Harbour authorities and salvage contractors need work done on the seabed where divers can't stay: clearing silt, turning valves, and gripping and moving debris. They need a tracked underwater work vehicle with a manipulator arm, lowered by a ship's crane and piloted through a tether. The pilot must see ahead, astern and at the gripper in dark water. A guarded space on top carries tools and rigging, loaded on deck. The ground is soft mud and sand with stones. The vehicle must survive salt water and be serviceable by a ship's crew.

The maker is a steel fabricator with a small machine shop. It has no budget for dedicated tooling or patterns, and two fitters assemble each vehicle.

| Item | Target or limit |
|---|---|
| Volume | 50 a year |
| Build cost | 60,000 euros at most |
| Depth | 600 m |
| Mass in air | 500 kg |
| Width | 1,330 mm |
| Length over the tracks | 2,000 mm at most |
| Tether supply | 400 V three-phase, 5,000 W in all, one fibre |
| Lifting | one point, 2 t shackle with 16 mm pin, twice the vehicle's weight |
| Travel speed | at least 20 m/min |
| Mean ground pressure, from weight in air | 12 kPa at most |
| Arm payload | 150 kg |
| Reach from the arm's base | at least 1,700 mm, down to the ground |
| Sweep without moving the vehicle | at least 50° to each side |
| Grip | objects to 200 mm, at least 0.8 kN at the gripper's far end |
| Turning a gripped object | endless, at least 120 N m |
| Righting over tipping moment, level ground | at least 1.2 |

# The design

**What governs**

At 600 m the sea presses with 1,025 × 9.81 × 600 = 6.0 MPa. Every closed space must resist that or be filled with oil. The other governing case is a load held ahead of a light vehicle.

**Decisions**

1. **Oil moves everything.** There are nine drives: two tracks, six arm and claw movements, and a dredge pump. Electric drives would need nine motors sealed against the sea, with reducers. A 5 N m motor needs 240:1 to hold 1.2 kN m at the shoulder. The cost limit rules that out. One 4 kW motor turns a 3.1 cm³ pump at 2,900 rpm, which gives 9.0 l/min before leakage, at 200 bar. Nine proportional cartridges share one drilled aluminium manifold.

2. **A thin tank, balanced against the sea.** In a pressure-proof tank, a 6.35 mm bottom 178 mm across would see about 0.5 × 6.0 × (178/6.35)² = 2,400 MPa. Instead a spring-loaded rolling diaphragm keeps the oil just above sea pressure. Its mean diameter of 139 mm and travel of 160 mm give 2.43 l. The four arm cylinders' rods take 0.35 l of that. The rest covers temperature, depth and leaks.

3. **One dry can for electronics.** It is an aluminium tube of 152.4 mm, bored to 134 mm at its ends. The stress there is 2 × 6.0 × 76.2²/(76.2² − 67²) = 53 MPa, far below the yield of 6061-T6. A converter, multiplexer, compass and three identical driver boards sit on an aluminium tray, which carries heat to the rear cap.

4. **Wide belts, hull between them.** Each belt is 292 mm wide with 1,025 mm on the ground. At an estimated 570 kg with oil, that is 5,590 N/0.60 m² = 9.3 kPa. A 200 mm belt would give 13.6 kPa. The price is room: the lifting legs stand only 17 mm from the belts' inner edges.

5. **Sprung bogies, stiffer in front.** Fixed axles would put a stone's load on one axle. Three swing arms a side each carry a two-axle bogie on a spring strut. The front arms lift only 3°, against 8° for the others, so an overload of the arm stands on the foremost wheels. Wheel axles run in polymer bushes that the sea lubricates, so they need no seals.

6. **Direct track drive, belt pull kept off the motor.** An 80 cm³ wheel motor gives 215 N m, or 2.5 kN at the belt's 85 mm radius. The belt's middle lies 186 mm outboard of the motor flange, too far to hang on a 25 mm shaft. A separate drive shaft therefore runs on two taper roller bearings, with the belt's middle between them. The motor supplies only torque.

7. **A cylinder slews the arm.** A slewing ring with a geared motor would turn endlessly, but only 50° a side is asked. A 40/20 cylinder on a 90 mm crank gives 60°. At either end the lever is 45 mm, so pulling gives 18.8 kN × 45 mm = 850 N m. On a 20° side slope, a load moment of 1.2 kN m needs 410 N m.

8. **Arm lengths and cylinders.** Boom, forearm and hand measure 784, 494 and 790 mm. The elbow stops 50° short of straight, before its cylinder loses its lever. At 200 bar and before friction, the cylinders give:
   - Shoulder, 63 mm bore: 62 kN × 55 mm = 3.4 kN m at its weakest, with the boom raised.
   - Elbow, 50 mm bore: 39 kN × 31 mm = 1.2 kN m at its weakest, near full reach.
   - Wrist, 50/25, pulling: 29.5 kN × 48 mm = 1.4 kN m at its weakest. A load of 150 kg at the tips of a level hand needs 1.16 kN m, plus the hand's own weight.

   The shoulder cylinder bends its 25 mm boom pin with about 31 kN × 13 mm/1,534 mm³ = 260 MPa. Annealed 316 yields near 205 MPa, so the arm pins are strain-hardened bar. The forearm pin has it worse: the elbow cylinder alone gives 19.6 kN × 36 mm/1,534 mm³ = 460 MPa, and the wrist cylinder adds to it. Its diameter and the bar's yield must be settled before release.

9. **The piston turns with the claw.** Endless roll with a cylinder in the turning hand would need a rotary union for 200 bar. Here the cylinder is bored in the fixed wrist housing. Its rod passes through the hollow spindle, and piston and rod turn on rotary seals. A 50 cm³ motor beside the spindle drives it through 18 and 36 teeth. A 36 mm piston pushes with 20 kN, and links close both jaws.

10. **A load guard instead of ballast.** The arm stands ahead of the foremost axle, so a heavy load far out would tip the vehicle. Ballast would add to a mass that is already over its target. A load pin at the shoulder cylinder's foot reads the moment about the shoulder. The controller stops at 1,200 N m on deck and 750 N m under water. No joint has an encoder: the pilot steers by rate and watches the cameras, which also saves cost.

11. **A solid lifting arch.** Counted as a simple beam, twice the estimated 570 kg gives 5.6 kN × 337 mm = 1,880 N m. A 38.1 mm square tube with a 1.9 mm wall would see about 600 MPa, and a solid bar of that size 204 MPa, with nothing left against yield. The arch's top is therefore a solid bar 38.1 mm wide and 50.8 mm high, which sees 115 MPa. Where the sloping bars begin, 5.6 kN × 157 mm = 880 N m is left, and 38.1 mm square solid bar sees 95 MPa.

12. **Hoses and leads.** Eighteen hoses leave the manifold. The arm's hoses hang in a slack loop at the slew axis. The pressure hoses of the claw and the roll motor then climb inside the boom's closed back, cross the elbow and bow over the wrist. Each connector family has its own thread or keying, so supply, valve, lamp and camera plugs can't be swapped.

**Making fifty a year without tooling**

- Chassis, track beams, arm, basket and lifting frame: 316 tube, bar and plate, sawn, laser-cut and welded. Bolted tubes get welded crush sleeves.
- Sprockets: laser-cut rings welded to a tube, with holes that let sand out.
- Wheels: turned acetal, pressed onto knurled axles. Moulds would break the tooling limit.
- Tank: welded aluminium. The bulkhead, back and rim start at 19 mm and are milled to 18.5 mm, so hoses and lid seal on flat faces.
- Claw fork: cheeks are welded to their flange first, then it is machined and bolted to the finished spindle.
- Wrist housing, hubs, can and manifold: turned or milled aluminium.
- Gears: 42CrMo4, hobbed.
- Bought: belts, motors, pumps, cylinders, valves, struts, bearings, seals, connectors, six cameras, four 180 W and two 100 W lamps, zinc anodes.

**Putting it together, and getting back in**

1. Weld the chassis; fit its cameras and low lamps.
2. Slide in the complete tank from the rear. Add compensator, dredge pump and closed can.
3. Pin the slew cylinder and crank in place. Bolt on the arm base and lower the pedestal's kingpin through it into the crank.
4. Pin on boom, forearm, wrist and their cylinders. Add the bench-built hand.
5. Fit basket, lifting frame and track units. With the idlers run right in, slip on the belts and tension them by jack bolt.
6. Lay hoses and leads, fill, bleed and test.

The filter bowl unscrews from outside. The can is harder to reach: lifting frame and basket come off, the arm's hoses above it are moved aside, and it is lifted out. Its tray then draws out with the rear cap, once the front cap's plug is pulled.

**Check against the brief**

| Target | Verdict |
|---|---|
| 50 a year | No moulds, dies or patterns, but one a week with two fitters isn't shown: shop and assembly hours have to be worked out |
| Cost | Not costed. One electric motor, one can, plate weldments and no encoders serve it; parts and hours must be priced |
| 600 m | To be tested under pressure; can at 53 MPa |
| 500 kg | Missed: estimated 540 kg dry, 570 kg with oil and hoses. I ask the buyer whether the crane can take this plus the changes below; if not, the steelwork must lose the excess, and the guard's limits must allow for the lighter hull's smaller righting moment |
| Width | Met: 1,330 mm |
| Length | Met: 1,769 mm with the idlers fully out |
| Supply | 400 V and fibre met. 5,000 W to be tested: motor and converter ratings add up to 5.25 kW before losses, though the pump delivers only about 2.8 kW. The controller dims the flood lamps to half while the pump works at full pressure. That takes off 4 × 90 = 360 W and leaves 4.89 kW before losses. Those would break the limit at the motor's full rating, so the real draw must be calculated, and the relief valve set lower if it is over |
| Lifting | Shackle fits its 16.5 mm hole. Strength to be tested: at 570 kg the simple count gives 115 MPa in the arch, against a yield near 205 MPa |
| Speed | Met: 534 mm a turn × 48 rpm = 26 m/min, using 7.7 l/min |
| Ground pressure | Met: 9.3 kPa |
| Payload | On deck, 150 kg only to about 0.5 m from the slew axis, to be tested. Missed under water: about 78 kg of weight in water there. The foremost axles must move forward, for which the length limit leaves 231 mm; how far, and the guard's new limits, have to be worked out |
| Reach | Met: 1,929 mm at shoulder height, 1,762 mm on the ground |
| Sweep | Met: 60° each side |
| Grip | Met: opens about 250 mm; 1.1 kN at the tips when widest, before friction |
| Turning | Met: endless, 170 N m |
| Tipping | To be tested: estimated 1.33 at the guard's limit |
| Sight | Met ahead, at the gripper and astern. The rear camera would see nothing in dark water without a lamp, so one of the four flood lamps hangs beside it, two stand low in front and one on the basket |
| Guarded space | Met: barred basket, about 1.1 × 0.6 × 0.38 m. The buyer must name its load, which adds to the lift |
| Salt water | Not shown: 316, paint and zinc anodes serve it, but the zinc's life is still to be calculated |
| Service by crew | Filter met, from outside. Reaching the can must be tried on deck |

I accept only the last of these weak spots, as the basket is loaded on deck:

- The vehicle hangs about 13° nose down, because the eye stands behind its centre of mass. It would land on its nose among the crew, so arch and eye must move forward together over that centre, to be worked out with the arm folded.
- At full reach the guard allows only about 30 kg on deck and 12 kg of weight in water. The buyer must say at what reach 150 kg is needed.
- The idler has no recoil spring, so a trapped stone strains the belt. Its fork must get one.
- The wrist roll has a counterbalance valve but no brake. The motor leaks inside, so a held load creeps round: it needs one.
- The arm can't reach the basket's opening.

The model below still has arch, eye and foremost axles in their old places, and neither idler spring nor roll brake. Arch, eye, forearm pin, spring and brake hold up its release for safety; the axles and the buyer's answers on mass, basket load and reach do so for the brief.

design.py (build123d, millimetres) builds the pieces and their assembly, and ends with product, the parts list, where each made piece names the folder of its shop programs. Its other words: bodies: what moves as one, the first standing still; joins: how the copies of a body hold; joints: a tree, each at 0 in the pose drawn; stops: copies that meet at the end of a range; loops: pins that close a linkage; couples: gears, screws, belts and cables; cables: drawn only; order: each copy with the way it comes from, and how far; show: about six seconds of the product at work; yearly: how many are made in a year; spec: the ratings, loads, sizes and flows of such a product; drives: what moves each axis; tools: tool points with their payload; tolerances: datums, sizes and fits that matter, by piece. Part 1 of 6:

FILE: design.py
"""Tracked seabed work vehicle with a five-axis hydraulic arm and a claw. x is forward, y to its left, z up."""

import collections
import functools
import math

from build123d import *


# ---------------------------------------------------------------- stock
T2, T3, T5, T6, T8, T10, T13, T16, T19, T25 = 1.52, 3.04, 4.76, 6.35, 7.94, 9.53, 12.7, 15.88, 19.05, 25.4  # plate
GASKET, SHIM, FACED = 1.5, 0.5, 18.5  # FACED: what is left of T19 under a milled sealing face
LEAD_IN, SEAL_LEAD, BIG_SEAL_LEAD = (0.5, 0.5), (0.8, 2.2), (1, 2.8)  # wide and deep: for pins and presses, and 20 degrees for seals
TUBE, TUBE_WALL = 38.1, 1.9  # square tube of the upper frames
RAIL, RAIL_WALL = 50.8, 3  # square tube of the lower frame
VENT = 6  # every tube floods and drains, by an open end or by a hole of this size
PITCH = {3: 0.5, 4: 0.7, 5: 0.8, 6: 1, 8: 1.25, 10: 1.5, 12: 1.75, 16: 2}
CLEAR = {3: 3.4, 4: 4.5, 5: 5.5, 6: 6.6, 8: 9, 10: 11, 12: 13.5, 16: 17.5}
PORT, PORT_PITCH, PORT_DEPTH = 12, 1.5, 13  # oil and cable ports M12 x 1.5, sealed on the flat face, ISO 9974
BLEED_PLUG, SPOT_FACE = (8, 1, 8), (14, 1)  # thread, pitch and length of a screw plug DIN 908, and its seat
ROD_ANODE = (30, 50, 12)  # diameter, length and M8 stud
RUN = 0.04  # play of a pin, taken off the pin
PRESS = 0.02  # interference of a bearing's seat
SLEEVE, SLEEVE_HOLE = {6: (9.525, 1.5), 8: (12.7, 1.9), 12: (22.225, 4)}, {6: 9.7, 8: 12.9, 12: 22.5}  # crush sleeves for bolts through tubes
WASHER, LOCK_WASHER = 1.6, (4.1, 7.6, 0.9)
BUNDLE, TIE, EYE_TIE, TIE_EYE = 42, (4.8, 1.3, (8, 7.9, 5.6)), (7.6, 1.6, (11.8, 12.8, 7.6), 6.4), 2.2  # the arm's hoses and their ties

# ---------------------------------------------------------------- tracks
TRACK_Y = 519
BELT_WIDTH, BELT_BAND, STUD_HIGH, TOOTH_HIGH, BELT_PITCHES = 292, 8, 15, 14, 100
STUD_PITCH, TOOTH_ROW, TOOTH_WIDE = 49, 125, 23  # across the belt
WHEEL_D, WHEEL_RIM, WHEEL_HUB_D, WHEEL_LONG, WHEEL_DISH = 150, 24, 76, 33, 6
WHEEL_RUN = WHEEL_D / 2 - 0.5  # the wheels sink into the rubber
WHEEL_Z = STUD_HIGH + BELT_BAND + WHEEL_RUN
WHEEL_PITCH = 205
BOGIE_X = (-2 * WHEEL_PITCH, 0, 2 * WHEEL_PITCH)
IDLER_D, IDLER_X = 210, -770
SPROCKET_R, SPROCKET_TEETH, SPROCKET_X, SPROCKET_Z = 81, 14, 752, 335  # its pitch is the belt's, on the belt's middle line
SKID_X, SKID_TOP, SKID_R, SKID_POST, SKID_BOLTS = -315, 454, 120, 58, (16, 42)
BEAM_W, BEAM_H, BEAM_Z, BEAM_REAR, BEAM_FRONT = 50.8, 76.2, 330, -650, 650
BEAM_LOW, BEAM_TOP = BEAM_Z - BEAM_H / 2, BEAM_Z + BEAM_H / 2
CROSS_X = (-315, 385)
CROSS_BOLTS = [(x, z) for x in (-45, 45) for z in (-20, 20)]
FORK_BOLTS, FORK_BOLT_UP, FORK_GAP = (-565, -475), 5, BEAM_W + 0.3
FORK_IN, FORK_OUT = 50, 15  # the idler's travel: inward it frees the 88 mm of belt that the teeth need to pass the rims, outward it takes up 27 mm
AXLE_TUBE_D, AXLE_TUBE_BORE, AXLE_TUBE, AXLE_D, STUB_D = 50.8, 38.1, 151, 31.75, 20
STUB_PRESS, HUB_WASHER = 0.08, (13, 37, 3)
WHEEL_BUSH, WHEEL_FLOAT = (32, 40, 30, 48, 4), 0.5  # the sea lubricates it
WHEEL_AT = AXLE_TUBE / 2 + WHEEL_BUSH[4] + WHEEL_FLOAT
BOGIE_Z, BOGIE_GAP, BOGIE_ROCK = 125, 48, (-14, 6)
FRONT_ROCK, FRONT_LIFT = (-12, 2), 3  # a front bogie stops nearly level, on a short hard strut: an overload of the arm then stands on the foremost wheels
SWING_DROOP = 4  # the arms are drawn as the vehicle's weight in air sets them, and drop so much further into a hollow
SWING, SWING_ANGLE, SWING_WIDE, SWING_LIFT, SWING_GAP, SWING_WEB, SWING_SLOT = 222, 42, 62, 8, 67.8, (45, 80), (90, 115, 15)
SWING_X = -SWING * math.cos(math.radians(SWING_ANGLE))  # its pivot, from the bogie's
SWING_Z = BOGIE_Z + SWING * math.sin(math.radians(SWING_ANGLE))
PIVOT_BUSH, PIVOT_LONG, PIVOT_BOSS, PIVOT_STUB = (20, 23, 16.5, 30), 64, 34.925, 14
PIVOT_KEY = (8, 7)  # the socket that holds a pin while its bolt is tightened
STRUT_FOOT, STRUT_TOP, STRUT_EYE, STRUT_GAP, STRUT_TUBE, STRUT_D = 50, (42, 270), 24, 25, 24, 42
STRUT_BUSH, STRUT_SLEEVE = (16, 18, 20), (15.875, 10.2)  # each eye turns on a sleeve that its bolt clamps
# the drive hub, outward along its axis from the motor's flange
MOTOR_PILOT, MOTOR_NOSE, MOTOR_FLANGE, MOTOR_BACK, MOTOR_PORTS, MOTOR_DRAIN = 82.55, (78, 70), 13, -82, -35, -64  # a wheel motor: its nose lies in the hub
MOTOR_SPACER = (101.6, 124)  # it sets the motor plate beyond the belt's inner edge, so that the sprocket carries the belt's whole width
HUB_D, HUB_FLANGE, HUB_LONG, HUB_SEATS, HUB_PLUG_AT = 92, (138, 18), 267, (115, 236), 10
HUB_SCREW_R, HUB_SCREW_ANGLES = 60, (30, 150, 210, 330)  # they pass through the flanges of motor and hub
HUB_MIDDLE = HUB_FLANGE[1] + T19 + MOTOR_SPACER[1] + BEAM_W / 2  # the belt's middle
BIG_TAPER, SMALL_TAPER = (40, 68, 19, 14.5), (30, 55, 17, 13)  # 32008 and 32006
FACE_SEAL, SEAL_GAP, PILOT_SEAL = (52, 76, 11), 4, (85.7, 2.65)  # one half of the face seal, and the gap between its two housings
SEAL_CUP, SEAL_CUP_PRESS = (50, 88.9, 21), 0.05
DISC_AT, DISC_SCREW_R = HUB_MIDDLE + TOOTH_ROW - T10 / 2, 30
DRUM_D, DRUM_AT, GUIDE_PLAY = 114.3, HUB_MIDDLE - TOOTH_ROW - T10 / 2 - 6, 2.5
FLUSH_HOLE, FLUSH_ROWS = 22, (120, HUB_LONG + SEAL_GAP / 2)  # sand falls out of the drum through them

# ---------------------------------------------------------------- chassis
HALF, REAR, FRONT = 318, -650, 560
CROSS_TOP = BEAM_Z + RAIL / 2
RAIL_TOP = CROSS_TOP + RAIL
FLOOR_TOP, DECK = RAIL_TOP + T5, 680
TANK_FRONT = -435
POST_X = (TANK_FRONT + TUBE / 2, FRONT - TUBE / 2)
LOW_CAMERA_Y, HIGH_CAMERA_Y = 100, 215
ANODES, ANODE_SEAT = [(140, -170), (140, -235), (-168, -235), (-215, 235)], 10  # their seats are left bare of paint
HOSE_WINDOWS = [(-350, -235, -255, 55), (285, 490, -135, 135)]  # the front one also opens the slew cylinder's pin from below
FLOOR_WINDOWS = HOSE_WINDOWS + [(-590, -470, -220, 220), (-80, -20, 110, 250), (390, 490, -255, -185), (390, 490, 185, 255)]

# ---------------------------------------------------------------- basket and lifting frame
BASKET_REAR, BASKET_FRONT, BASKET_BROW, BASKET_HALF, BASKET_TOP = -609, 507, 445, 309, 1083
BASKET_RAIL, BASKET_WALL, BAR = 15.875, 1.2, 11.112
BASKET_LOW = DECK + BASKET_RAIL / 2
BAR_PITCH, SIDE_BARS, END_BARS, FIRST_GRILLE_BAR = 69, 16, 12, 4
BROW_ANGLE, BAR_BEND = 22.5, 25
BASKET_SCREWS = (-367, 322)
LIFT_X, LIFT_Y = 12, HALF + TUBE / 2
TRESTLE_HALF, TRESTLE_Z, LEG_ANGLE, LEG = 200, 726, 57, 440
BRACE_FOOT, BRACE_ANGLE, BRACE = 110, 16, 386
ARCH_Z, ARCH_HALF, ARCH_HIGH, ARCH_ANGLE, ARCH_CAMERA_Y = 1238, 180, 50.8, 32, 110
ARCH_KNEE = ARCH_Z - (LIFT_Y - ARCH_HALF) * math.tan(math.radians(ARCH_ANGLE))
EYE_UP, SHACKLE = 27, 74
WRIST_HOSES, WRIST_LEADS = ((-5.5, -5.5), (5.5, -5.5), (5.5, 5.5), (-5.5, 5.5)), ((0, -8), (0, 8))  # as their ties hold them
LEAD_D, BRACE_TIE, RAFTER_TIE, ARCH_TIES = 6.5, 26, 59, (-86, 133, 158)  # the ties on the arch's top stand beside the cameras' clamps
CLAMP_BORE, CLAMP_FOOT, CLAMP_EAR = 52, 42, 39
SEAT, SEAT_LONG, SEAT_HOLE = 25.4, 90, 75
BASKET_LAMP_X, BASKET_LAMP_Y, LOW_LAMP_Y, LOW_LAMP_Z = 313, 242, 293, 432

# ---------------------------------------------------------------- power pack and electronics
TANK_WALL_TOP, TANK_RIM = 590, 26
TANK_LONG, TANK_HIGH = TANK_FRONT - REAR, TANK_WALL_TOP - FLOOR_TOP
TANK_X = (REAR + TANK_FRONT) / 2
LID_TOP = TANK_WALL_TOP + FACED + GASKET + T13
LID_SCREWS = [(x, y) for x in (-92, 92) for y in (-302, -181, -60, 60, 181, 302)] + [(0, -302), (0, 302)]
TETHER_AT, BLEED_AT, FILLER_AT = (55, -255), (-32, 240), (150, 432)  # the bleed lies between two bars of the basket, the filler at the foot of the back wall
FILTER_AT, FILTER_HEAD, FILTER_PORT = (20, 555), (72, 56, 55), 20
FILTER_SCREWS = [(x, y) for x in (-28, 28) for y in (-20, 20)]
TANK_SCREWS = [(y * (HALF - TUBE / 2), z) for y in (-1, 1) for z in (440, 570)]
PUMP_Y, PUMP_Z, PUMP_SPIGOT, PUMP_BOLTS, PUMP_FLANGE = 165, 504, 130, 76, 15  # four bolts on the IEC 215 circle
# thread, flats, shell, length and the hole behind it; no plug fits a socket of another kind
CONNECTORS = {"Bulkhead connector": (12, 19, 16, 44, 8), "Lamp connector": (12, 19, 18, 44, 8), "Supply connector": (20, 24, 22, 52, 12), "Valve connector": (24, 30, 28, 60, 14)}
TANK_SOCKETS = [("Valve connector", (-5, 560)), ("Supply connector", (43, 560))]
TANK_PORTS, COMP_PORT_AT = [(-14, 438), (54, 438), (-10, 510)], (20, 470)  # three drains; the compensator's line
COMP_PORT, COMP_FITTING = (22, 14, 12), (27, 24, 50, 26)  # M22 x 1.5: thread, length and bore; its fittings' flats, ferrule, tail and elbow
TANK_SENSORS = {"Water probe": (-30, 436), "Level sensor": (-30, 480)}  # in the back wall; water sinks to the probe
TANK_EARTH = (40, 520)
MANIFOLD_Y, MANIFOLD_Z, MANIFOLD = -150, 522, (230, 124, 76)
VALVE_PITCH, VALVE_ROW = 40, 24
# size 08 cartridge cavities: 3/4-16 UNF with the O-ring's seat of SAE J1926, then reamed lands (diameter, from, to)
CAVITY_THREAD, CAVITY_SEAT, CAVITY_DRILL, CAVITY_NOSE, CAVITY_LEAD = (19.05, 25.4 / 16, 12.7), (20.6, (0.67, 2.5)), 17.5, 12.5, (0.7, 1.9)
FOUR_WAY, TWO_WAY = ((15.875, 18.2, 32.5), (14.288, 32.5, 46.8), (12.7, 46.8, 56.1)), ((12.7, 18.2, 27.8),)
DEPTH_B, DEPTH_P, DEPTH_A, DEPTH_T, P_GALLERY, DRILLING = 15.4, 28.6, 42.9, 63, 30, 5.3
OIL_INLET, OIL_SENSOR, EXPANDER = (20, 0), (60, 0), (6, 8.5)
VALVES = [(k * VALVE_PITCH, row * VALVE_ROW) for row in (1, -1) for k in (2, 1, 0, -1, -2)]  # the last is the relief valve
MANIFOLD_SCREWS = [(x, y) for x in (-105, -60, 60, 105) for y in (-53, 53)]
VALVE_WINDOW = (200, 88, 20)
ELBOW_LOW, ELBOW_HIGH, ELBOW_TAIL, NIPPLE, BANJO_TAIL, CHECK_VALVE, BANJO_TEE = 18, 36, 28, 28, 11, (24, 34), (18, 26)
BENT_END, ADAPTER = (26, 24, 60, 36), (14, 7, 17)  # straight, radius, angle, ferrule; the swivel nut's thread, and where it begins and ends
COMP_AT, COMP_D, COMP_TUBE, COMP_BORE, COMP_SCREW_R, COMP_ROD = (-25, -184), 203, 158.75, 147, 91, 255
COMP_SEAT, COMP_STROKE, COMP_PISTON, COMP_CROWN = 16, 80, 131, 8  # 80 each way gives 2.43 l: 0.35 for the rods, 0.11 for the depth, 1.15 for the oil from 0 to 60 degrees, 0.1 of headroom and 0.7 for leaks
DIAPHRAGM, COMP_SPRING = 2, (9, 114, 182)  # wire, outside, length at half stroke
COMP_SPRING_PLAY = 4  # in the piston's bore: the coils widen as they are pressed
COMP_HIGH = COMP_CROWN + COMP_SPRING[2]
DREDGE_AT, DREDGE_FEET, DREDGE_OUTLET, DREDGE_BEND = (85, 185), [(95, 0), (-67, 67), (-67, -67)], (45, 84, 38), 43
CAN_Y, CAN_REAR, CAN_LONG, CAN_D, CAN_BORE, CAN_SCREW_R, CAN_PORT_R = -25, -195, 340, 152.4, 134, 71.6, 45
CAP_FLANGE, CAP_SPIGOT, CAP_GROOVES = 16, 24, (4, 14)
SADDLE_X, SADDLE_HIGH, SADDLE_SCREW = (-150, 100), 87, 87
SADDLE_BOLTS = [(x, CAN_Y + way * SADDLE_SCREW) for x in SADDLE_X for way in (-1, 1)]
CAN_Z = FLOOR_TOP + SADDLE_HIGH
TRAY, TRAY_FOOT, TRAY_SCREW = (282, 112, T13), (8, 66, 17), (20, 9)  # its top lies on the can's axis
BOARD, BOARD_X, STANDOFF = (84, 100, 1.6), (57, 146, 235), 10
BOARD_PLUGS = (-34, 34)  # supply and bus, outputs
BOARD_HOLES = [(x, y) for x in (-37, 37) for y in (-45, 45)]
# place on the tray, length, width, height
MODULES = {"Converter": ((78, 0), 120, 70, 32), "Multiplexer": ((188, 0), 84, 60, 25), "Compass": ((254, 24), 40, 36, 15), "Loom connector": ((244, -24), 20, 36, 18)}
MODULE_SCREWS = {name: [(x, y) for x in (-45, 45) for y in (-25, 25)] if name == "Converter" else [(0, -12), (0, 12)] for name in MODULES}
MODULE_SOCKET, MODULE_THREAD, EARTH_SCREW, CAP_EARTH = 5, 9, (140, 48), (0, 26)

# ---------------------------------------------------------------- arm
SLEW_X, BASE_REAR, BASE_FRONT, BASE_HALF, BASE_LOW = 695, 505, 815, 160, 546
BASE_BOLTS, BEARER_Y, CHEEK_REAR = (530, 610, 690, 765), BASE_HALF - TUBE / 2, 230
TIE_BOLTS, TIE_X = (-38, 0, 38), (BASE_REAR + TUBE / 2, BASE_FRONT - TUBE / 2)
TIE_DROP = (0, T8)  # the front tie lies lower, under a packing, so that the slew housing passes over it on its way in
KING_BUSH, KING_HOUSING_D, KING_LOW, KING_TOP, THRUST = (60, 65, 40), 88.9, 464, 581, 1.9
KING_SQUARE, CRANK = 42, 90
KING_HEAD, KING_WELDS, THRUST_D = 88.9, (5, 10), 80  # the head is welded into bevels of the turntable, below and above, clear of the thrust washer
SLEW_ANCHOR = (315, CRANK / 2)  # the lever is the same at both ends of the swing
TABLE_D, TABLE_THICK, TABLE_LOW, DOUBLER_D = 204, 25, KING_TOP + THRUST, 180
TABLE_TOP = TABLE_LOW + TABLE_THICK
PIN, EYE, EYE_GAP, BOSS_D = 25, 25, 26, 44.45
ARM_BUSH, ARM_BOSS, EYE_BUSH = (25, 28, 16.5, 35), 19, (25, 28, 20)
CLEVIS = EYE_GAP + 2 * T8
CRANK_Z = KING_LOW - 0.4 - CLEVIS / 2
CAP_D, CAP_SCREW_R, BIG_CAP_D, BIG_CAP_SCREW_R = 48, 18, 82, 32
SHOULDER, RAM_FOOT, PEDESTAL_IN = (669, 791), (728, 646), 60
BOOM, BOOM_ANGLE, BOOM_OUT = 784, 73, 58
BOOM_RAM_PIN, BOOM_ELBOW_PIN = (352, 34), (417, 37)
BOOM_EDGE = [(0, 0, 45), (BOOM, 0, 45), (400, -90, 198)]
BOOM_WEB, BOOM_BACK = (327, 508), 305
UPPER_LINER, LOWER_LINER = (168, 29, 32), (275, 40, 14)  # length, depth under the back, and shift along it. They close the boom into a box against the slew's torque, and are the hoses' duct
FOREARM, FOREARM_ANGLE, FOREARM_OUT, FOREARM_BOSS = 494, -54, 44, 48.1
FOREARM_PIN, FOREARM_WEB, FOREARM_COVER = (83, 28), 210, 140
FOREARM_EDGE = [(0, 0, 45), (205, -120, -120), (529, -59, 6), (549, 16, 6), (205, -3, 100)]
WRIST_ANGLE, WRIST_IN, WRIST_CRANK, WRIST_BULKHEAD, LUG_WEB = -13, 70, (3, 86), 78, 80
WRIST_BAR, LUG_TOES = (38.1, 76.2), (6, 10)  # the bulkhead is a solid bar, which takes the cylinder's offset in torsion: 130 MPa at a stall
# cylinders: bore, rod, tube, closed length, stroke, place of the load-holding valve. The ends of their strokes are the arm's stops, short of dead centre
SHOULDER_RAM, ELBOW_RAM = (63, 35, 73, 324, 172, 65), (50, 25, 60, 316, 134, 75)
WRIST_RAM, SLEW_RAM = (50, 25, 60, 337, 138, 225), (40, 20, 48, 302, 156, 75)
RAM_GLAND, ELBOW_GLAND, RAM_FORK = 54, 38, 30  # the elbow cylinder's short gland and the wrist cylinder's long fork keep the two apart at their common pin when the elbow is folded
PORT_STAGGER, LOAD_PIN_PLUG = 16, (16, 36)  # the wrist cylinder's ports stand apart for the spanner; the plug on the far end of the shoulder cylinder's foot pin

# ---------------------------------------------------------------- wrist housing, along its axis from its rear face
HOUSING_AT, HOUSING_UP, HOUSING_D, HOUSING_LONG, HOUSING_STEP, HOUSING_FLATS = 225, 4, 156, 173, 27, 133
FLAT, FLAT_LEAD = WRIST_IN - 0.1, 1  # the flats slide between the wrist plates, which stop on their ends
SIDE_SCREWS = [(15 + 20 * k, row) for k in range(6) for row in (-25, 25)]
COVER, COVER_SCREW_R, COVER_BOSS, COVER_TOP, YOKE_AT, YOKE_R, YOKE_LAMP, STALK, CAMERA_TILT = 14, 71, 84, 22, 137, 86, 118, 12, 13
SPINDLE_DOWN = 24
GEAR_ROOM_D, GEAR_ROOM_AT, COVER_SPIGOT = 128, 120, 10
WRIST_SEAL, SEAL_LIP = (50, 62, 7), (53, 2)  # the seal goes in from inside, and the oil presses it against the cover's lip
PINION_BUSH, PINION_PLAY, ROLL_SHAFT = (28, 32, 15), 0.5, 39  # the pinion runs in a bush at each end; the motor's shaft only turns it
MODULE, GEAR_TEETH, PINION_TEETH, GEAR_AT, GEAR_WIDE, GEAR_HUB, BACKLASH = 2, 36, 18, 130, 30, 5, 0.1
ROLL_MOTOR_UP, ROLL_MOTOR_FACE = MODULE * (GEAR_TEETH + PINION_TEETH) / 2 - SPINDLE_DOWN, 95
FRONT_SEAT, REAR_SEAT = GEAR_AT + GEAR_WIDE + GEAR_HUB + BIG_TAPER[2], GEAR_ROOM_AT - SMALL_TAPER[2]
CLAW_BORE, CLAW_BORE_DEEP, PISTON, PISTON_THREAD, CLAW_ROD, CLAW_STROKE = 36, 62, 39, 14, 21.9, 17
ROD_BUSH, ROD_WIPER, SPINDLE_BORE = (22, 25, 20), (22, 28, 5), 22.225  # the rod is guided and sealed in the spindle's nose
PISTON_FRONT, PISTON_SEAL = CLAW_STROKE + PISTON, 26
ROTARY_SEAL, PISTON_KEY = (4.9, 2.2), (8, 7)  # piston and rod turn with the claw: what their seals' grooves take off the bore, and their width; the socket that screws both home
CLAW_PORT, CLAW_CAP_SCREWS = (46, -12), [(x, y - SPINDLE_DOWN) for x in (-26, 26) for y in (-13, 13)]
ROD_SEAL, NECK_END = 88, 225
CLAW_FLANGE, SPINDLE_FLANGE, CLAW_FLANGE_R, NOSE = (73, 12), 8.5, 30.5, (34, 9)  # the claw is welded and machined by itself, and bolted to the finished spindle
GEAR_PLUG_AT, HAND_ANODE = 128, (-52, -8)

# ---------------------------------------------------------------- claw, along the hand from the wrist pin
ROLL, CLAW_PIN, CLAW_BUSH, CHEEK_GAP = 45, 14, (14, 16, 25), 26
CLAW_EYE, LINK_EYE, E_CLIP = 12.5, 11.5, (12, 23, 1.3)  # radii round the pins; DIN 6799
CROSSHEAD_PIN, JAW_PIN, LINK_PIN, CHEEK_TIE = (486, 30), (538, 13), (528, 46), 512
CROSSHEAD, CROSSHEAD_THREAD = (-18, 15), (18, 1.5, 20)  # its back and front, from its pins; the rod's thread, its pitch and length
TINE_SCREWS = [(24, 8), (52, 8)]  # from the jaw's pin
RUNGS, RUNG_D, TINE_TIP, TIP_GAP = [(107, 10), (152, 10.5), (200, 3)], 7.938, 252, 10
TINE_KNEE, TINE_BACK, HOLLOWS = 64, (152, 18.5), [(93, 1, 122), (163, 3, 205), (228, -2.5, TINE_TIP)]  # each hollow's floor, and the tooth that ends it: they hook round what they grip

X, Y, Z = Vector(1, 0, 0), Vector(0, 1, 0), Vector(0, 0, 1)


# ================================================================ features
FEATURES, FEATURES_OF = [], {}


def piece(make):
    """Builds a piece once, and keeps the list of its features."""
    @functools.cache
    @functools.wraps(make)
    def built(*sizes):
        FEATURES.clear()
        part = make(*sizes)
        FEATURES_OF[make.__name__] = list(FEATURES)
        return part
    return built


def polar(r, angle, about=(0, 0)):
    return about[0] + r * math.cos(math.radians(angle)), about[1] + r * math.sin(math.radians(angle))


def ring_of(r, count, first=0, about=(0, 0)):
    return [polar(r, first + 360 * k / count, about) for k in range(count)]


def level(points, z):
    return [(x, y, z) for x, y in points]


def tangents(circles):
    """The straight stretches of a line drawn anticlockwise round circles (x, y, r): start, end and angle. A negative r is a hollow."""
    found = []
    for a, b in zip(circles, [*circles[1:], circles[0]]):
        angle = math.degrees(math.atan2(b[1] - a[1], b[0] - a[0]) + math.asin((a[2] - b[2]) / math.dist(a[:2], b[:2])))
        found.append((polar(a[2], angle - 90, a), polar(b[2], angle - 90, b), angle))
    return found


def wrap(*circles):
    """The face inside that line."""
    lines, edges = tangents(circles), []
    for circle, before, (start, end, angle) in zip(circles, [lines[-1], *lines], lines):
        if circle[2]:
            turn = (angle - before[2]) % 360 - 360 * (circle[2] < 0)
            edges.append(Edge.make_three_point_arc(before[1], polar(circle[2], before[2] + turn / 2 - 90, circle), start))
        edges.append(Edge.make_line(start, end))
    return Face(Wire(edges))


def cutouts(d, *points):
    with Locations(*points):
        Circle(d / 2, mode=Mode.SUBTRACT)


def plate(sketch, thickness):
    """A flat blank on z = 0."""
    FEATURES.append({"is": "plate", "face": sketch.sketch.faces()[0], "thickness": thickness})
    extrude(sketch.sketch, amount=thickness, dir=Z)


def strip(length, width, thickness):
    """A rectangular blank from x = 0, centred in y."""
    with BuildSketch() as blank:
        Rectangle(length, width, align=(Align.MIN, Align.CENTER))
    plate(blank, thickness)


def rod(d, start, way, length, mode=Mode.ADD):
    add(Solid.make_cylinder(d / 2, length, Plane(origin=start, z_dir=way)), mode=mode)


def block(x0, x1, y0, y1, z0, z1, mode=Mode.ADD):
    add(Solid.make_box(x1 - x0, y1 - y0, z1 - z0, Plane((x0, y0, z0))), mode=mode)


def hexagon(flats, z0, z1, mode=Mode.ADD):
    with BuildSketch(Plane.XY.offset(z0)) as outline:
        RegularPolygon(flats / 2, 6, major_radius=False)
    extrude(outline.sketch, amount=z1 - z0, mode=mode)


def spun(*points, mode=Mode.ADD):
    """A body of revolution about z through points (r, z)."""
    add(Solid.revolve(Face(Wire.make_polygon([(r, 0, z) for r, z in points])), 360, Axis.Z), mode=mode)


def sawn(section, length, start=0, end=0):
    """A length of stock along z from 0. A mitre moves its end by tan x."""
    FEATURES.append({"is": "sawn", "section": section, "length": length, "start": start, "end": end})
    wall, over = section.get("wall", 0), 100 * bool(start or end)
    with BuildSketch(Plane.XY.offset(-over)) as profile:
        if section["type"] == "box":
            RectangleRounded(section["w"], section["h"], section["r"])
            RectangleRounded(section["w"] - 2 * wall, section["h"] - 2 * wall, section["r"] - wall, mode=Mode.SUBTRACT)
        elif section["type"] == "rect":
            Rectangle(section["w"], section["h"])
        else:
            Circle(section["d"] / 2)
            if wall:
                Circle(section["d"] / 2 - wall, mode=Mode.SUBTRACT)
    extrude(profile.sketch, amount=length + 2 * over)
    if over:
        split(bisect_by=Plane((0, 0, 0), z_dir=(-math.tan(math.radians(start)), 0, 1)), keep=Keep.TOP)
        split(bisect_by=Plane((0, 0, length), z_dir=(-math.tan(math.radians(end)), 0, 1)), keep=Keep.BOTTOM)


def box_tube(w, wall, h=None):
    return {"type": "box", "w": w, "h": h or w, "wall": wall, "r": round(1.5 * wall, 1)}


def turned(start, outside, inside=(), edge=0.5, leads={}):
    """A turned blank along z from start. outside and inside are steps (diameter, up to z). Every outer corner is chamfered by edge, or by the (wide, deep) that leads has for its (diameter, z)."""
    def stairs(steps):
        return [(d / 2, z) for (d, to), (_, since) in zip(steps, [(0, start), *steps]) for z in (since, to)]
    corners, points = stairs(outside) + stairs(inside or [(0, outside[-1][1])])[::-1], []
    for a, b, c in zip([corners[-1], *corners], corners, [*corners[1:], corners[0]]):
        back, on = Vector(a) - Vector(b), Vector(c) - Vector(b)
        size = leads.get((2 * b[0], b[1]), [min(edge, back.length / 2, on.length / 2)] * 2)
        points += [tuple(Vector(b) + v.normalized() * size[v.X == 0])[:2] for v in (back, on)] if b[0] and size[0] >= 0.2 and on.cross(back).Z > 0 else [b]
    FEATURES.append({"is": "turned", "profile": points})
    spun(*points)


def groove(root, z, width):
    FEATURES.append({"is": "groove", "root": root, "z": z, "width": width})
    spun((root / 2, z), (root / 2 + 4, z), (root / 2 + 4, z + width), (root / 2, z + width), mode=Mode.SUBTRACT)


def inner_groove(bore, root, z, width):
    FEATURES.append({"is": "inner groove", "bore": bore, "root": root, "z": z, "width": width})
    rod(root, (0, 0, z), Z, width, Mode.SUBTRACT)


def knurl(d, tip, end):
    FEATURES.append({"is": "knurl", "d": d, "tip": tip, "end": end})


def thread(d, pitch, tip, shoulder):
    """An outside thread, with its relief at the shoulder."""
    FEATURES.append({"is": "thread", "d": d, "pitch": pitch, "tip": tip, "shoulder": shoulder})
    relief = 2 * pitch
    groove(round(d - 1.5 * pitch, 1), shoulder - relief * (shoulder > tip), relief)


def holes(d, points, depth, way=Z, blind=False, ream=False, sink=0, tap=0, thread_depth=0, pitch=0):
    """Drilled holes from the given mouths; a blind one ends in the drill's point."""
    profile = [(0, 0), (max(sink, tap, d) / 2, 0)]
    if sink:
        profile += [(d / 2, (sink - d) / 2)]
    if tap:
        profile += [(tap / 2, thread_depth)] + [(d / 2, thread_depth)] * (thread_depth < depth)
    if ream and blind:
        profile += [(d / 2, depth - 0.5), (d / 2 - 0.25, depth - 0.5), (d / 2 - 0.25, depth), (0, depth + 0.3 * (d - 0.5))]
    else:
        profile += [(d / 2, depth)] * (not tap or thread_depth < depth) + [(0, depth + 0.3 * d * blind)]
    tool = Solid.revolve(Face(Wire.make_polygon([(r, 0, z) for r, z in profile])), 360, Axis.Z)
    for point in points:
        FEATURES.append({"is": "hole", "d": d, "at": Vector(point), "way": Vector(way), "depth": depth, "blind": blind, "ream": ream, "sink": sink, "tap": tap, "thread": thread_depth, "pitch": pitch})
    add([Plane(origin=Vector(point), z_dir=way).location * tool for point in points], mode=Mode.SUBTRACT)


def tapped(size, points, depth, way=Z, blind=False, pitch=0, under=2):
    """A blind one is drilled so many pitches under its thread."""
    pitch = pitch or PITCH[size]
    holes(round(size - pitch + 0.01, 1), points, depth + under * pitch * blind, way, blind, tap=size, thread_depth=depth, pitch=pitch)


def reamed(d, points, thickness, both_ends=False):
    """Through holes for pins and bushes, countersunk where these go in."""
    sink = d + 2 * LEAD_IN[0]
    holes(d, level(points, thickness), thickness, -Z, ream=True, sink=sink)
    if both_ends:
        holes(d - 0.5, points, 1, sink=sink)


def lead_in(d, points, way=Z, size=LEAD_IN, floor=False):
    """A milled cone at the mouth of a bore; with floor it ends on a ledge."""
    wide, deep = size
    FEATURES.append({"is": "lead-in", "d": d, "points": [Vector(point) for point in points], "way": Vector(way), "wide": wide, "deep": deep, "floor": floor})
    add([Solid.make_cone(d / 2 + wide, d / 2, deep, Plane(origin=Vector(point), z_dir=way)) for point in points], mode=Mode.SUBTRACT)


def faced(blank, stock=T19, left=FACED):
    """A blank that is milled flat on top."""
    FEATURES.append({"is": "plate", "face": blank.sketch.faces()[0], "thickness": stock})
    extrude(blank.sketch, amount=left, dir=Z)


def hex_socket(flats, deep, z, way):
    """Drilled and broached into the end face at z."""
    holes(flats, [(0, 0, z)], deep + 1.5, way, blind=True)
    low, high = sorted((z, z + way.Z * deep))
    FEATURES.append({"is": "broach", "section": {"type": "hex", "af": flats}, "from": low, "to": high})
    hexagon(flats, low, high, Mode.SUBTRACT)


def plug_seats(outside, z):
    """At the top and the bottom of a round case that lies along z."""
    return [Plane((0, way * (outside / 2 - SPOT_FACE[1]), z), X, way * Y) for way in (1, -1)]


def plug_ports(outside, inside, z):
    """Oil goes in, or out, at the lower one, and the air leaves by the upper."""
    (d, pitch, long), (wide, deep) = BLEED_PLUG, SPOT_FACE
    for seat in plug_seats(outside, z):
        FEATURES.append({"is": "spot face", "at": seat.origin + seat.z_dir * deep, "way": -seat.z_dir, "d": wide, "depth": deep})
        rod(wide, seat.origin, seat.z_dir, deep, Mode.SUBTRACT)
        holes(d - pitch, [seat.origin], (outside - inside) / 2, -seat.z_dir, tap=d, thread_depth=long + 2 * pitch, pitch=pitch)


def vent(side, z):
    holes(VENT, [(-side / 2, 0, z)], 4, X)


def bored(d, point, depth, way=Z):
    """A seat that the boring head finishes."""
    FEATURES.append({"is": "bore", "d": d, "at": Vector(point), "way": Vector(way), "depth": depth})
    rod(d, point, way, depth, Mode.SUBTRACT)


def keyway(width, to, z0, z1):
    """A hub's keyway on +x, DIN 6885."""
    FEATURES.append({"is": "broach", "section": {"type": "keyway", "w": width, "to": to}, "from": z0, "to": z1})
    block(0, to, -width / 2, width / 2, z0, z1, Mode.SUBTRACT)


def spur_teeth(teeth, z0, z1):
    """Cuts involute teeth of 20 degrees, one of them on +x."""
    FEATURES.append({"is": "teeth", "teeth": teeth, "from": z0, "to": z1})
    pitch_r, involute = MODULE * teeth / 2, lambda a: math.tan(a) - a
    base, root, tip = pitch_r * math.cos(math.radians(20)), pitch_r - 1.25 * MODULE, pitch_r + MODULE + 0.5
    half_gap = lambda r: math.degrees((math.pi * MODULE / 2 + BACKLASH) / (2 * pitch_r) - involute(math.radians(20)) + involute(math.acos(min(base / r, 1))))
    radii = [base + (tip - base) * k / 6 for k in range(7)]
    with BuildSketch(Plane.XY.offset(z0)) as gaps:
        with BuildLine():
            for way in (-1, 1):
                Spline(*[polar(r, way * half_gap(r)) for r in radii])
                Line(polar(base, way * half_gap(base)), polar(root, way * half_gap(base) * 0.85))
            for r, share in ((root, 0.85), (tip, 1)):
                Line(polar(r, -half_gap(r) * share), polar(r, half_gap(r) * share))
        make_face()
    gap = extrude(gaps.sketch, amount=z1 - z0, dir=Z, mode=Mode.PRIVATE)
    add([Rot(0, 0, 360 * (k + 0.5) / teeth) * gap for k in range(teeth)], mode=Mode.SUBTRACT)


def nipple(root, way):
    """A swaged hose end on a bought unit."""
    add(Plane(origin=root, z_dir=way).location * Solid.extrude(Face(Wire.make_polygon(ring_of(7, 6))), Z * 9))
    rod(11, root, way, NIPPLE)


# ================================================================ standard parts
SOCKET_HEAD = {3: (5.5, 2.5), 4: (7, 3), 5: (8.5, 4), 6: (10, 5), 8: (13, 6), 10: (16, 8)}
BUTTON_HEAD = {6: (10.5, 3.3, 4), 8: (14, 4.4, 5)}
HEXAGON = {6: (10, 4, 5.2), 8: (13, 5.3, 6.8), 10: (16, 6.4, 8.4), 12: (18, 7.5, 10.8), 16: (24, 10, 14.8)}  # flats, head, nut


def shank(d, length, top=0):
    spun((0, -length), (d / 2 - 0.5, -length), (d / 2, 0.5 - length), (d / 2, top), (0, top))


@piece
def make_cap_screw(d, length):
    head, key = SOCKET_HEAD[d]
    with BuildPart() as part:
        shank(d, length)
        spun((0, 0), (head / 2, 0), (head / 2, 0.9 * d), (0.45 * head, d), (0, d))
        hexagon(key, 0.45 * d, d, Mode.SUBTRACT)
    return part.part


@piece
def make_button_screw(d, length):
    head, high, key = BUTTON_HEAD[d]
    with BuildPart() as part:
        shank(d, length)
        spun((0, 0), (head / 2, 0), (head / 2, 0.2 * high), (0.42 * head, 0.65 * high), (0.25 * head, high), (0, high))
        hexagon(key, 0.4 * high, high, Mode.SUBTRACT)
    return part.part


@piece
def make_sunk_screw(d, length):
    with BuildPart() as part:
        shank(d, length)
        spun((0, -0.62 * d), (d / 2, -0.62 * d), (1.12 * d, 0), (0, 0))
        hexagon(2.5, -1.8, 0, Mode.SUBTRACT)
    return part.part


@piece
def make_set_screw(d, length):
    with BuildPart() as part:
        shank(d, length)
        hexagon(d / 2, -d / 2, 0, Mode.SUBTRACT)
    return part.part


@piece
def make_tie_rod(d, length):
    with BuildPart() as part:
        shank(d, length)
    return part.part


@piece
def make_bolt(d, length):
    with BuildPart() as part:
        shank(d, length)
        hexagon(HEXAGON[d][0], 0, HEXAGON[d][1])
    return part.part


@piece
def make_flange_bolt(d):
    flange, edge, flats, high = {10: (22.3, 1.5, 15, 9.2), 12: (26, 1.8, 16, 11.5)}[d]
    with BuildPart() as part:
        shank(d, 25)
        spun((0, 0), (flange / 2, 0), (flange / 2, edge), (flats / 2, edge + 2), (0, edge + 2))
        hexagon(flats, edge, high)
    return part.part


@piece
def make_nut(d, locking=True):
    flats, _, high = HEXAGON[d]
    with BuildPart() as part:
        hexagon(flats, 0, high)
        if locking:
            spun((0, high), (0.47 * flats, high), (0.4 * flats, high + 0.3 * d), (0, high + 0.3 * d))
        rod(d, (0, 0, 0), Z, 2 * d, Mode.SUBTRACT)
    return part.part


@piece
def make_washer(d):
    with BuildPart() as part:
        spun((d / 2 + 0.2, 0), (d, 0), (d, WASHER), (d / 2 + 0.2, WASHER))
    return part.part


@piece
def make_ring(bore, outside, high):
    with BuildPart() as part:
        spun((bore / 2, 0), (outside / 2, 0), (outside / 2, high), (bore / 2, high))
        chamfer(part.edges().filter_by(GeomType.CIRCLE), min(0.5, (outside - bore) / 6))
    return part.part


@piece
def make_shim_ring():
    with BuildPart() as part:
        spun((22.5, 0), (27.4, 0), (27.4, SHIM), (22.5, SHIM))
    return part.part


CIRCLIP_T = 1.2  # ring thickness
CIRCLIP_LUG = 4.4  # height of the lugs, across the ring
CIRCLIP_B = 3  # ring's width opposite the gap
CIRCLIP_HOLE = 2  # plier holes
CIRCLIP_WIDE = 4  # width of a lug, along the ring
CIRCLIP_GROOVE = 23.9  # groove diameter
CIRCLIP_GAP = 4.2  # gap between the lugs, fitted


@piece
def make_circlip_ring():
    inner = CIRCLIP_GROOVE / 2  # it sits on the groove's floor
    across = CIRCLIP_GAP / 2 + CIRCLIP_WIDE / 2  # from the middle to a plier hole
    with BuildPart() as ring:
        with BuildSketch() as flat:
            with Locations((0, 0.2 * CIRCLIP_B)):
                Circle(inner + 0.8 * CIRCLIP_B)  # off centre: the ring thins towards its lugs
            with Locations((-across, -0.6 * inner), (across, -0.6 * inner)):
                Rectangle(CIRCLIP_WIDE, inner + CIRCLIP_LUG, align=(Align.CENTER, Align.MAX))
            Circle(inner + CIRCLIP_LUG, mode=Mode.INTERSECT)
            Circle(inner, mode=Mode.SUBTRACT)
            Rectangle(CIRCLIP_GAP, inner + 2 * CIRCLIP_LUG, align=(Align.CENTER, Align.MAX), mode=Mode.SUBTRACT)
            fillet(flat.vertices(), 0.15 * CIRCLIP_B)
            down = math.sqrt((inner + CIRCLIP_LUG - CIRCLIP_HOLE) ** 2 - across**2)
            with Locations((-across, -down), (across, -down)):
                Circle(CIRCLIP_HOLE / 2, mode=Mode.SUBTRACT)  # for the pliers
        extrude(amount=CIRCLIP_T)
    return ring.part


LUG_HOLE = 4.3  # hole in the palm
LUG_B = 8  # palm width
LUG_T = 1.6  # palm thickness
LUG_L = 18  # length overall
LUG_TUBE = 4.2  # tube diameter
LUG_INNER = 2.6  # tube bore
LUG_BARREL = 7  # tube length for the crimp


@piece
def make_earth_lug():
    end = LUG_L - LUG_B / 2
    with BuildPart() as lug:
        with BuildSketch():
            Circle(LUG_B / 2)
            with Locations((LUG_B / 4, 0)):
                Rectangle(LUG_B / 2 + 0.2, LUG_B)
            Circle(LUG_HOLE / 2, mode=Mode.SUBTRACT)
        extrude(amount=LUG_T)
        with BuildSketch(Plane.YZ.offset(LUG_B / 2)):  # the flat palm opens into the tube
            with Locations((0, LUG_T / 2)):
                RectangleRounded(LUG_B, LUG_T, 0.2 * LUG_T)
        with BuildSketch(Plane.YZ.offset(end - LUG_BARREL)):
            with Locations((0, LUG_TUBE / 2)):
                RectangleRounded(LUG_TUBE, LUG_TUBE, LUG_TUBE / 2 - 0.02)  # as good as round
        loft()
        with BuildSketch(Plane.YZ.offset(end - LUG_BARREL)):
            with Locations((0, LUG_TUBE / 2)):
                Circle(LUG_TUBE / 2)
        extrude(amount=LUG_BARREL)
        with BuildSketch(Plane.YZ.offset(end)):
            with Locations((0, LUG_TUBE / 2)):
                Circle(LUG_INNER / 2)
        extrude(amount=-LUG_BARREL, mode=Mode.SUBTRACT)
        with Locations((end - LUG_BARREL + 1.3, 0, LUG_TUBE)):
            Cylinder(0.8, LUG_TUBE, mode=Mode.SUBTRACT)  # to see that the wire is home
    return lug.part


@piece
def make_clip(groove_d, outside, thick, mouth):
    with BuildPart() as part:
        spun((groove_d / 2, 0), (outside / 2, 0), (outside / 2, thick), (groove_d / 2, thick))
        block(-mouth / 2, mouth / 2, -outside, 0, 0, thick, Mode.SUBTRACT)
    return part.part


@piece
def make_flanged_bush(bore, outside, length, flange, thick=1.5):
    with BuildPart() as part:
        spun((bore / 2, thick - length), (outside / 2, thick - length), (outside / 2, 0), (flange / 2, 0), (flange / 2, thick), (bore / 2, thick))
    return part.part


@piece
def make_bearing_nut(d, outside, high):
    with BuildPart() as part:
        spun((d / 2, 0), (outside / 2 - 4, 0), (outside / 2, 2), (outside / 2, high), (d / 2, high))
        with PolarLocations(outside / 2, 4):
            Box(5, 6, 3 * high, mode=Mode.SUBTRACT)
    return part.part


def raceway(bore, outside):
    return 0.12 * bore + 0.38 * outside - 2


@piece
def make_taper_cup(bore, outside, wide, cup):
    """The outer ring of a taper roller bearing, its back on z = 0."""
    with BuildPart() as part:
        spun((raceway(bore, outside), 0), (outside / 2 - 0.6, 0), (outside / 2, 0.6), (outside / 2, cup), (raceway(bore, outside) + cup / 4, cup))
    return part.part


@piece
def make_taper_cone(bore, outside, wide, cup):
    """The inner ring with its rollers."""
    r = raceway(bore, outside) - 0.04
    with BuildPart() as part:
        spun((bore / 2, 0), (bore / 2 + 3.5, 0), (bore / 2 + 3.5, 2), (r + 0.5, 2), (r + cup / 4, cup), (bore / 2 + 7, cup + 1), (bore / 2 + 7, wide), (bore / 2 + 0.6, wide), (bore / 2, wide - 0.6))
    return part.part


@piece
def make_lip_seal(shaft, outside, wide):
    """Its back, with the dust lip, lies on z = 0."""
    r, rim = shaft / 2, outside / 2
    with BuildPart() as part:
        spun((r, 0), (rim, 0), (rim, wide), (rim - 1.5, wide), (rim - 1.5, 2), (r + 3, 2), (r + 2.5, wide - 1), (r, wide - 1.5), (r, wide - 2.5), (r + 1, 2), (r, 0.6))
    return part.part


@piece
def make_face_seal():
    """One half, as it sits: its lapped face lies on z = 0, and a conical rubber ring presses it on and holds it in its bore."""
    r, rim, long = FACE_SEAL[0] / 2, FACE_SEAL[1] / 2, FACE_SEAL[2]
    with BuildPart() as part:
        spun((r, 0), (rim - 2, 0), (rim - 2, 2.5), (rim - 5, 2.5), (rim, long - 4), (rim, long), (rim - 3, long), (r + 3, long - 4.5), (r + 3, long - 2), (r, long - 2))
    return part.part


@piece
def make_rod_wiper():
    """Its inner lips press on rod and bore and keep the oil in, its outer one keeps the sand out."""
    r, rim, long = CLAW_ROD / 2, ROD_WIPER[1] / 2, ROD_WIPER[2]
    with BuildPart() as part:
        spun((r, 0), (r + 1, 0), (r + 1.5, 2), (rim - 1, 0), (rim + 0.35, 0), (rim, 2), (rim, long), (r, long), (r, long - 1), (r + 0.4, long / 2), (r, 1))
    return part.part


@piece
def make_o_ring(bore, cord):
    with BuildPart() as part:
        Torus((bore + cord) / 2, cord / 2)
    return part.part


@piece
def make_rotary_seal(bore):
    """Drawn free: the bore squeezes its energiser by 15 %."""
    root, wide = bore - ROTARY_SEAL[0], ROTARY_SEAL[1] - 0.1
    crown = root + ROTARY_SEAL[0] / 0.85
    with BuildPart() as part:
        spun((root / 2, 0.6), (root / 2 + 0.6, 0), (bore / 2 - 0.2, 0), (crown / 2, 0.7), (crown / 2, wide - 0.7), (bore / 2 - 0.2, wide), (root / 2 + 0.6, wide), (root / 2, wide - 0.6))
    return part.part


@piece
def make_key():
    with BuildPart() as part:
        with BuildSketch():
            SlotOverall(28, 12)
        extrude(amount=8)
    return part.part


@piece
def make_plug():
    with BuildPart() as part:
        shank(PORT, 11)
        rod(17, (0, 0, 0), Z, 3)
        hexagon(6, -4, 3, Mode.SUBTRACT)
    return part.part


@piece
def make_bleed_plug():
    d, _, long = BLEED_PLUG
    with BuildPart() as part:
        shank(d, long)
        rod(12, (0, 0, 0), Z, 3)
        hexagon(4, -1, 3, Mode.SUBTRACT)
    return part.part


@piece
def make_rod_anode():
    d, long, stud = ROD_ANODE
    with BuildPart() as part:
        shank(8, stud)
        rod(d, (0, 0, 0), Z, long - 8)
        hexagon(24, long - 8, long)
    return part.part


@piece
def make_hose_end(high=0):
    """Straight, or an elbow of that height whose tail points along x."""
    with BuildPart() as part:
        shank(PORT, 11)
        hexagon(17, 0, 8)
        rod(13, (0, 0, 0), Z, high + 6.5 if high else NIPPLE)
        if high:
            rod(11, (0, 0, high), X, ELBOW_TAIL)
        rod(5, (0, 0, -11), Z, 11 + (high or NIPPLE - 1), Mode.SUBTRACT)
    return part.part


@piece
def make_wide_hose_end(elbow=False):
    (d, long, bore), (flats, ferrule, tail, high) = COMP_PORT, COMP_FITTING
    with BuildPart() as part:
        shank(d, long)
        hexagon(flats, 0, 10)
        rod(ferrule, (0, 0, 0), Z, high + ferrule / 2 + 1 if elbow else tail)
        if elbow:
            rod(ferrule - 1, (0, 0, high), X, tail)
            rod(bore - 0.5, (0, 0, high), X, tail, Mode.SUBTRACT)
        rod(bore, (0, 0, -long), Z, long + (high + bore / 2 if elbow else tail), Mode.SUBTRACT)
    return part.part


@piece
def make_port_adapter():
    """Its outer end is a 24 degree cone coupling 8L, ISO 8434-1."""
    d, start, end = ADAPTER
    with BuildPart() as part:
        shank(PORT, 11)
        hexagon(17, 0, start)
        rod(d, (0, 0, start), Z, end - start)
        rod(5, (0, 0, -11), Z, 11 + end, Mode.SUBTRACT)
    return part.part


BENT_KNEE = polar(BENT_END[1], 180 - BENT_END[2], (BENT_END[1], BENT_END[0]))


@piece
def make_bent_hose_end():
    """Drawn on its adapter. Only its swivel nut turns; its tube bends toward +x, and ends in the hose's ferrule."""
    (straight, r, angle, ferrule), (d, start, end) = BENT_END, ADAPTER
    way = Vector(math.sin(math.radians(angle)), 0, math.cos(math.radians(angle)))
    with BuildPart() as part:
        with BuildLine(Plane.XZ) as path:
            Line((0, end), (0, straight))
            CenterArc((r, straight), r, 180, -angle)
        with BuildSketch(Plane.XY.offset(end)):
            Circle(4)
        sweep(path=path.line)
        rod(13, (BENT_KNEE[0], 0, BENT_KNEE[1]), way, ferrule)
        hexagon(17, start + 2, end + 7)
        rod(d, (0, 0, start), Z, end - start, Mode.SUBTRACT)
    return part.part


@piece
def make_banjo(d, high):
    """A banjo tee, or a check valve of that build: the hose comes along x, the pilot line along z."""
    with BuildPart() as part:
        shank(PORT, 11)
        rod(d, (0, 0, 0), Z, high - 6)
        hexagon(17, high - 6, high)
        rod(11, (0, 0, BANJO_TAIL), X, ELBOW_TAIL)
        rod(7, (0, 0, high), Z, 12)
    return part.part

@piece
def make_dowel(d, length):
    with BuildPart() as part:
        spun((0, 0), (d / 2 - 0.5, 0), (d / 2, 0.5), (d / 2, length - 0.5), (d / 2 - 0.5, length), (0, length))
    return part.part


@piece
def make_cable_tie(wide, thick, head, eye=0):
    """Drawn shut round a bundle along y; the head is at -x, -z."""
    r = BUNDLE / 2
    with BuildPart() as part:
        with Locations((-r - thick / 2, 0, -r - head[2] / 2)):
            Box(*head)
            fillet(part.edges().filter_by(Axis.Z), head[0] / 5)
        with BuildSketch(Plane.XZ):
            Circle(r + thick)
            Rectangle(r + thick, r + thick, align=Align.MAX)
            Circle(r, mode=Mode.SUBTRACT)
            Rectangle(r, r, align=Align.MAX, mode=Mode.SUBTRACT)
        extrude(amount=wide / 2, both=True)
        if eye:
            with BuildSketch(Plane((-r - (thick + head[0]) / 2, 0, -r - head[2] - eye), Y, X)):
                Circle(eye)
                Rectangle(1.4 * eye, eye + 1, align=(Align.CENTER, Align.MIN))
                Circle(eye / 2, mode=Mode.SUBTRACT)
            extrude(amount=TIE_EYE)
    return part.part


@piece
def make_lead_tie(high):
    """Drawn shut round a bar along z, so high along y, and the lead on its +x face; the head is on +y."""
    wide, thick, head = TIE
    half, up, r = TUBE / 2, high / 2, LEAD_D / 2
    loop = [(-half, -up, 0), (half, -up, 0), (half + r, 0, r), (half, up, 0), (-half, up, 0)]
    with BuildPart() as part:
        with BuildSketch():
            add(wrap(*[(x, y, size + thick) for x, y, size in loop]))
            add(wrap(*loop), mode=Mode.SUBTRACT)
        extrude(amount=wide / 2, both=True)
        with Locations((half - head[2], up + head[0] / 2, 0)):
            Box(head[2], head[0], head[1])
    return part.part


@piece
def make_strand_tie(d, strands):
    """Drawn shut round hoses or leads that run along z through the given points; the head is on +y."""
    wide, thick, head = TIE
    with BuildPart() as part:
        with BuildSketch():
            add(wrap(*[(x, y, d / 2 + thick) for x, y in strands]))
            add(wrap(*[(x, y, d / 2) for x, y in strands]), mode=Mode.SUBTRACT)
        extrude(amount=wide / 2, both=True)
        with Locations((0, strands[-1][1] + (d + head[2]) / 2, 0)):
            Box(head[0], head[2], head[1])
    return part.part


@piece
def make_edge_trim(window):
    """A rubber channel round a window of the floor."""
    x0, x1, y0, y1 = window
    with BuildPart() as part:
        for grown, low, high, mode in ((4, -1.5, T5 + 1.5, Mode.ADD), (-1.5, -1.5, T5 + 1.5, Mode.SUBTRACT), (5, 0, T5, Mode.SUBTRACT)):
            with BuildSketch(Plane(((x0 + x1) / 2, (y0 + y1) / 2, low))) as outline:
                RectangleRounded(x1 - x0 + 2 * grown, y1 - y0 + 2 * grown, 12 + grown)
                if not low:
                    RectangleRounded(x1 - x0, y1 - y0, 12, mode=Mode.SUBTRACT)
            extrude(outline.sketch, amount=high - low, mode=mode)
    return part.part


@piece
def make_connector(name):
    d, flats, shell, long, _ = CONNECTORS[name]
    with BuildPart() as part:
        shank(d, 11)
        hexagon(flats, 0, 8)
        spun((0, 8), (shell / 2, 8), (shell / 2, long - 14), (0.3 * shell, long), (0, long))
    return part.part


@piece
def make_standoff():
    with BuildPart() as part:
        hexagon(5.5, 0, STANDOFF)
        shank(3, 3)
        rod(3, (0, 0, STANDOFF), -Z, 7, Mode.SUBTRACT)
    return part.part


# ================================================================ tracks
def belt_line(grown=0):
    wheels = [(BOGIE_X[0] - WHEEL_PITCH / 2, WHEEL_Z, WHEEL_RUN), (BOGIE_X[-1] + WHEEL_PITCH / 2, WHEEL_Z, WHEEL_RUN), (SPROCKET_X, SPROCKET_Z, SPROCKET_R),
              (SKID_X, SKID_TOP - SKID_R, SKID_R), (IDLER_X, BEAM_Z, IDLER_D / 2)]
    return wrap(*[(x, z, r + grown) for x, z, r in wheels])


@functools.cache
def belt_pitches():
    """A frame at each pitch on the belt's middle line, z outward."""
    line = belt_line(BELT_BAND / 2).outer_wire()
    return [Plane(origin=line @ (k / BELT_PITCHES), x_dir=line % (k / BELT_PITCHES), z_dir=(line % (k / BELT_PITCHES)).cross(Z)) for k in range(BELT_PITCHES)]


@piece
def make_track():
    def lug(foot, top, high):
        corner = Plane((-foot[0] / 2, math.copysign(foot[1] / 2, high), 0), x_dir=X, z_dir=-high * Y)
        return Solid.make_wedge(foot[0], abs(high), foot[1], *[(foot[k] + way * top[k]) / 2 for way in (-1, 1) for k in (0, 1)], corner)
    stud, tooth = lug((28, 40), (10, 18), BELT_BAND / 2 + STUD_HIGH), lug((18, TOOTH_WIDE), (7, 16), -BELT_BAND / 2 - TOOTH_HIGH)
    with BuildPart() as part:
        with BuildSketch():
            add(belt_line(BELT_BAND))
            add(belt_line(), mode=Mode.SUBTRACT)
        extrude(amount=BELT_WIDTH / 2, both=True)
        lugs = []
        for k, pitch in enumerate(belt_pitches()):
            across = [(n - (5 - k % 2) / 2) * STUD_PITCH for n in range(6 - k % 2)]
            lugs += [pitch.location * Pos(0, y) * stud for y in across] + [pitch.location * Pos(0, y) * tooth for y in (-TOOTH_ROW, 0, TOOTH_ROW)]
        add(lugs, clean=False)
    return part.part


@piece
def make_track_beam():
    with BuildPart() as part:
        sawn(box_tube(BEAM_W, RAIL_WALL, BEAM_H), BEAM_FRONT - BEAM_REAR)
        holes(SLEEVE_HOLE[12], [(-BEAM_W / 2, z, cross + x - BEAM_REAR) for cross in CROSS_X for x, z in CROSS_BOLTS], BEAM_W, X)
        holes(SLEEVE_HOLE[12], [(-BEAM_W / 2, FORK_BOLT_UP, x - BEAM_REAR) for x in FORK_BOLTS], BEAM_W, X)
    return part.part


@piece
def make_beam_cap():
    with BuildPart() as part:
        with BuildSketch() as blank:
            RectangleRounded(BEAM_W - 2, BEAM_H - 2, 4)
        plate(blank, T13)
        tapped(16, [(0, 0)], T13)
    return part.part


@piece
def make_pivot_block():
    with BuildPart() as part:
        sawn({"type": "rect", "w": TUBE, "h": TUBE}, PIVOT_LONG)
        reamed(PIVOT_BUSH[1], [(0, SWING_Z - BEAM_LOW + TUBE / 2)], PIVOT_LONG, both_ends=True)
    return part.part


@piece
def make_strut_lug():
    high = BEAM_LOW - STRUT_TOP[1]
    with BuildPart() as part:
        with BuildSketch() as blank:
            add(wrap((0, 0, 14), (24, high, 0), (-24, high, 0)))
            cutouts(10.3, (0, 0))
        plate(blank, T5)
    return part.part


@piece
def make_motor_spacer():
    wide, long = MOTOR_SPACER
    with BuildPart() as part:
        sawn(box_tube(wide, T5, BEAM_H), long)
        holes(VENT, [(-wide / 2, 0, long / 2)], 6, X)
    return part.part


HUB_SCREWS = [polar(HUB_SCREW_R, angle) for angle in HUB_SCREW_ANGLES]


@piece
def make_motor_plate():
    back = BEAM_FRONT - MOTOR_SPACER[0] - SPROCKET_X
    with BuildPart() as part:
        with BuildSketch() as blank:
            add(wrap((0, 0, 72), (back, BEAM_TOP - SPROCKET_Z, 5), (back, BEAM_LOW - SPROCKET_Z, 5)))
            cutouts(HUB_D - 0.7, (0, 0))
        plate(blank, T19)
        bored(HUB_D + 0.1, (0, 0, T19), T19, -Z)
        lead_in(HUB_D + 0.1, [(0, 0, T19)], -Z)
        lead_in(HUB_D + 0.1, [(0, 0, 0)])
        tapped(8, level(HUB_SCREWS, T19), T19, -Z)
    return part.part


@piece
def make_skid_post():
    with BuildPart() as part:
        sawn(box_tube(RAIL, RAIL_WALL), SKID_POST)
        holes(SLEEVE_HOLE[8], [(-RAIL / 2, 0, z) for z in SKID_BOLTS], RAIL, X)
    return part.part


@piece
def make_skid():
    top = SKID_TOP - BEAM_TOP
    with BuildPart() as part:
        with BuildSketch() as blank:
            with Locations((0, top - SKID_R)):
                Circle(SKID_R)
            Polygon((-28, 2), (28, 2), (58, 50), (58, top + 1), (-58, top + 1), (-58, 50), align=None, mode=Mode.INTERSECT)
        plate(blank, T19)
        holes(CLEAR[8], [(0, z) for z in SKID_BOLTS], T19)
    return part.part


def swing_plate(seat):
    with BuildSketch() as blank:
        add(wrap((0, 0, SWING_WIDE / 2), (SWING, 0, SWING_WIDE / 2)))
        with Locations((SWING_SLOT[0], 0)):
            SlotOverall(*SWING_SLOT[1:], mode=Mode.SUBTRACT)
    plate(blank, T6)
    reamed(seat, [(0, 0), (SWING, 0)], T6, both_ends=True)
    holes(10.2, [(SWING - STRUT_FOOT, 0)], T6)


@piece
def make_outer_swing_plate():
    with BuildPart() as part:
        swing_plate(PIVOT_BUSH[0])
    return part.part


@piece
def make_inner_swing_plate():
    with BuildPart() as part:
        swing_plate(PIVOT_STUB)
    return part.part


@piece
def make_swing_web():
    with BuildPart() as part:
        strip(SWING_WEB[1], SWING_GAP, T5)
    return part.part


@piece
def make_pivot_pin():
    """Its bolt clamps the inner swing plate against the shoulder. The plastic bushes want more play than bronze."""
    long = SWING_GAP + 2 * T6 - 0.5
    with BuildPart() as part:
        turned(-long, [(PIVOT_STUB - RUN, -SWING_GAP - T6), (PIVOT_BUSH[0] - 3 * RUN, 0), (28.575, 5)], edge=0.3)
        tapped(10, [(0, 0, -long)], 28, blind=True)
        hex_socket(*PIVOT_KEY, 5, -Z)
    return part.part
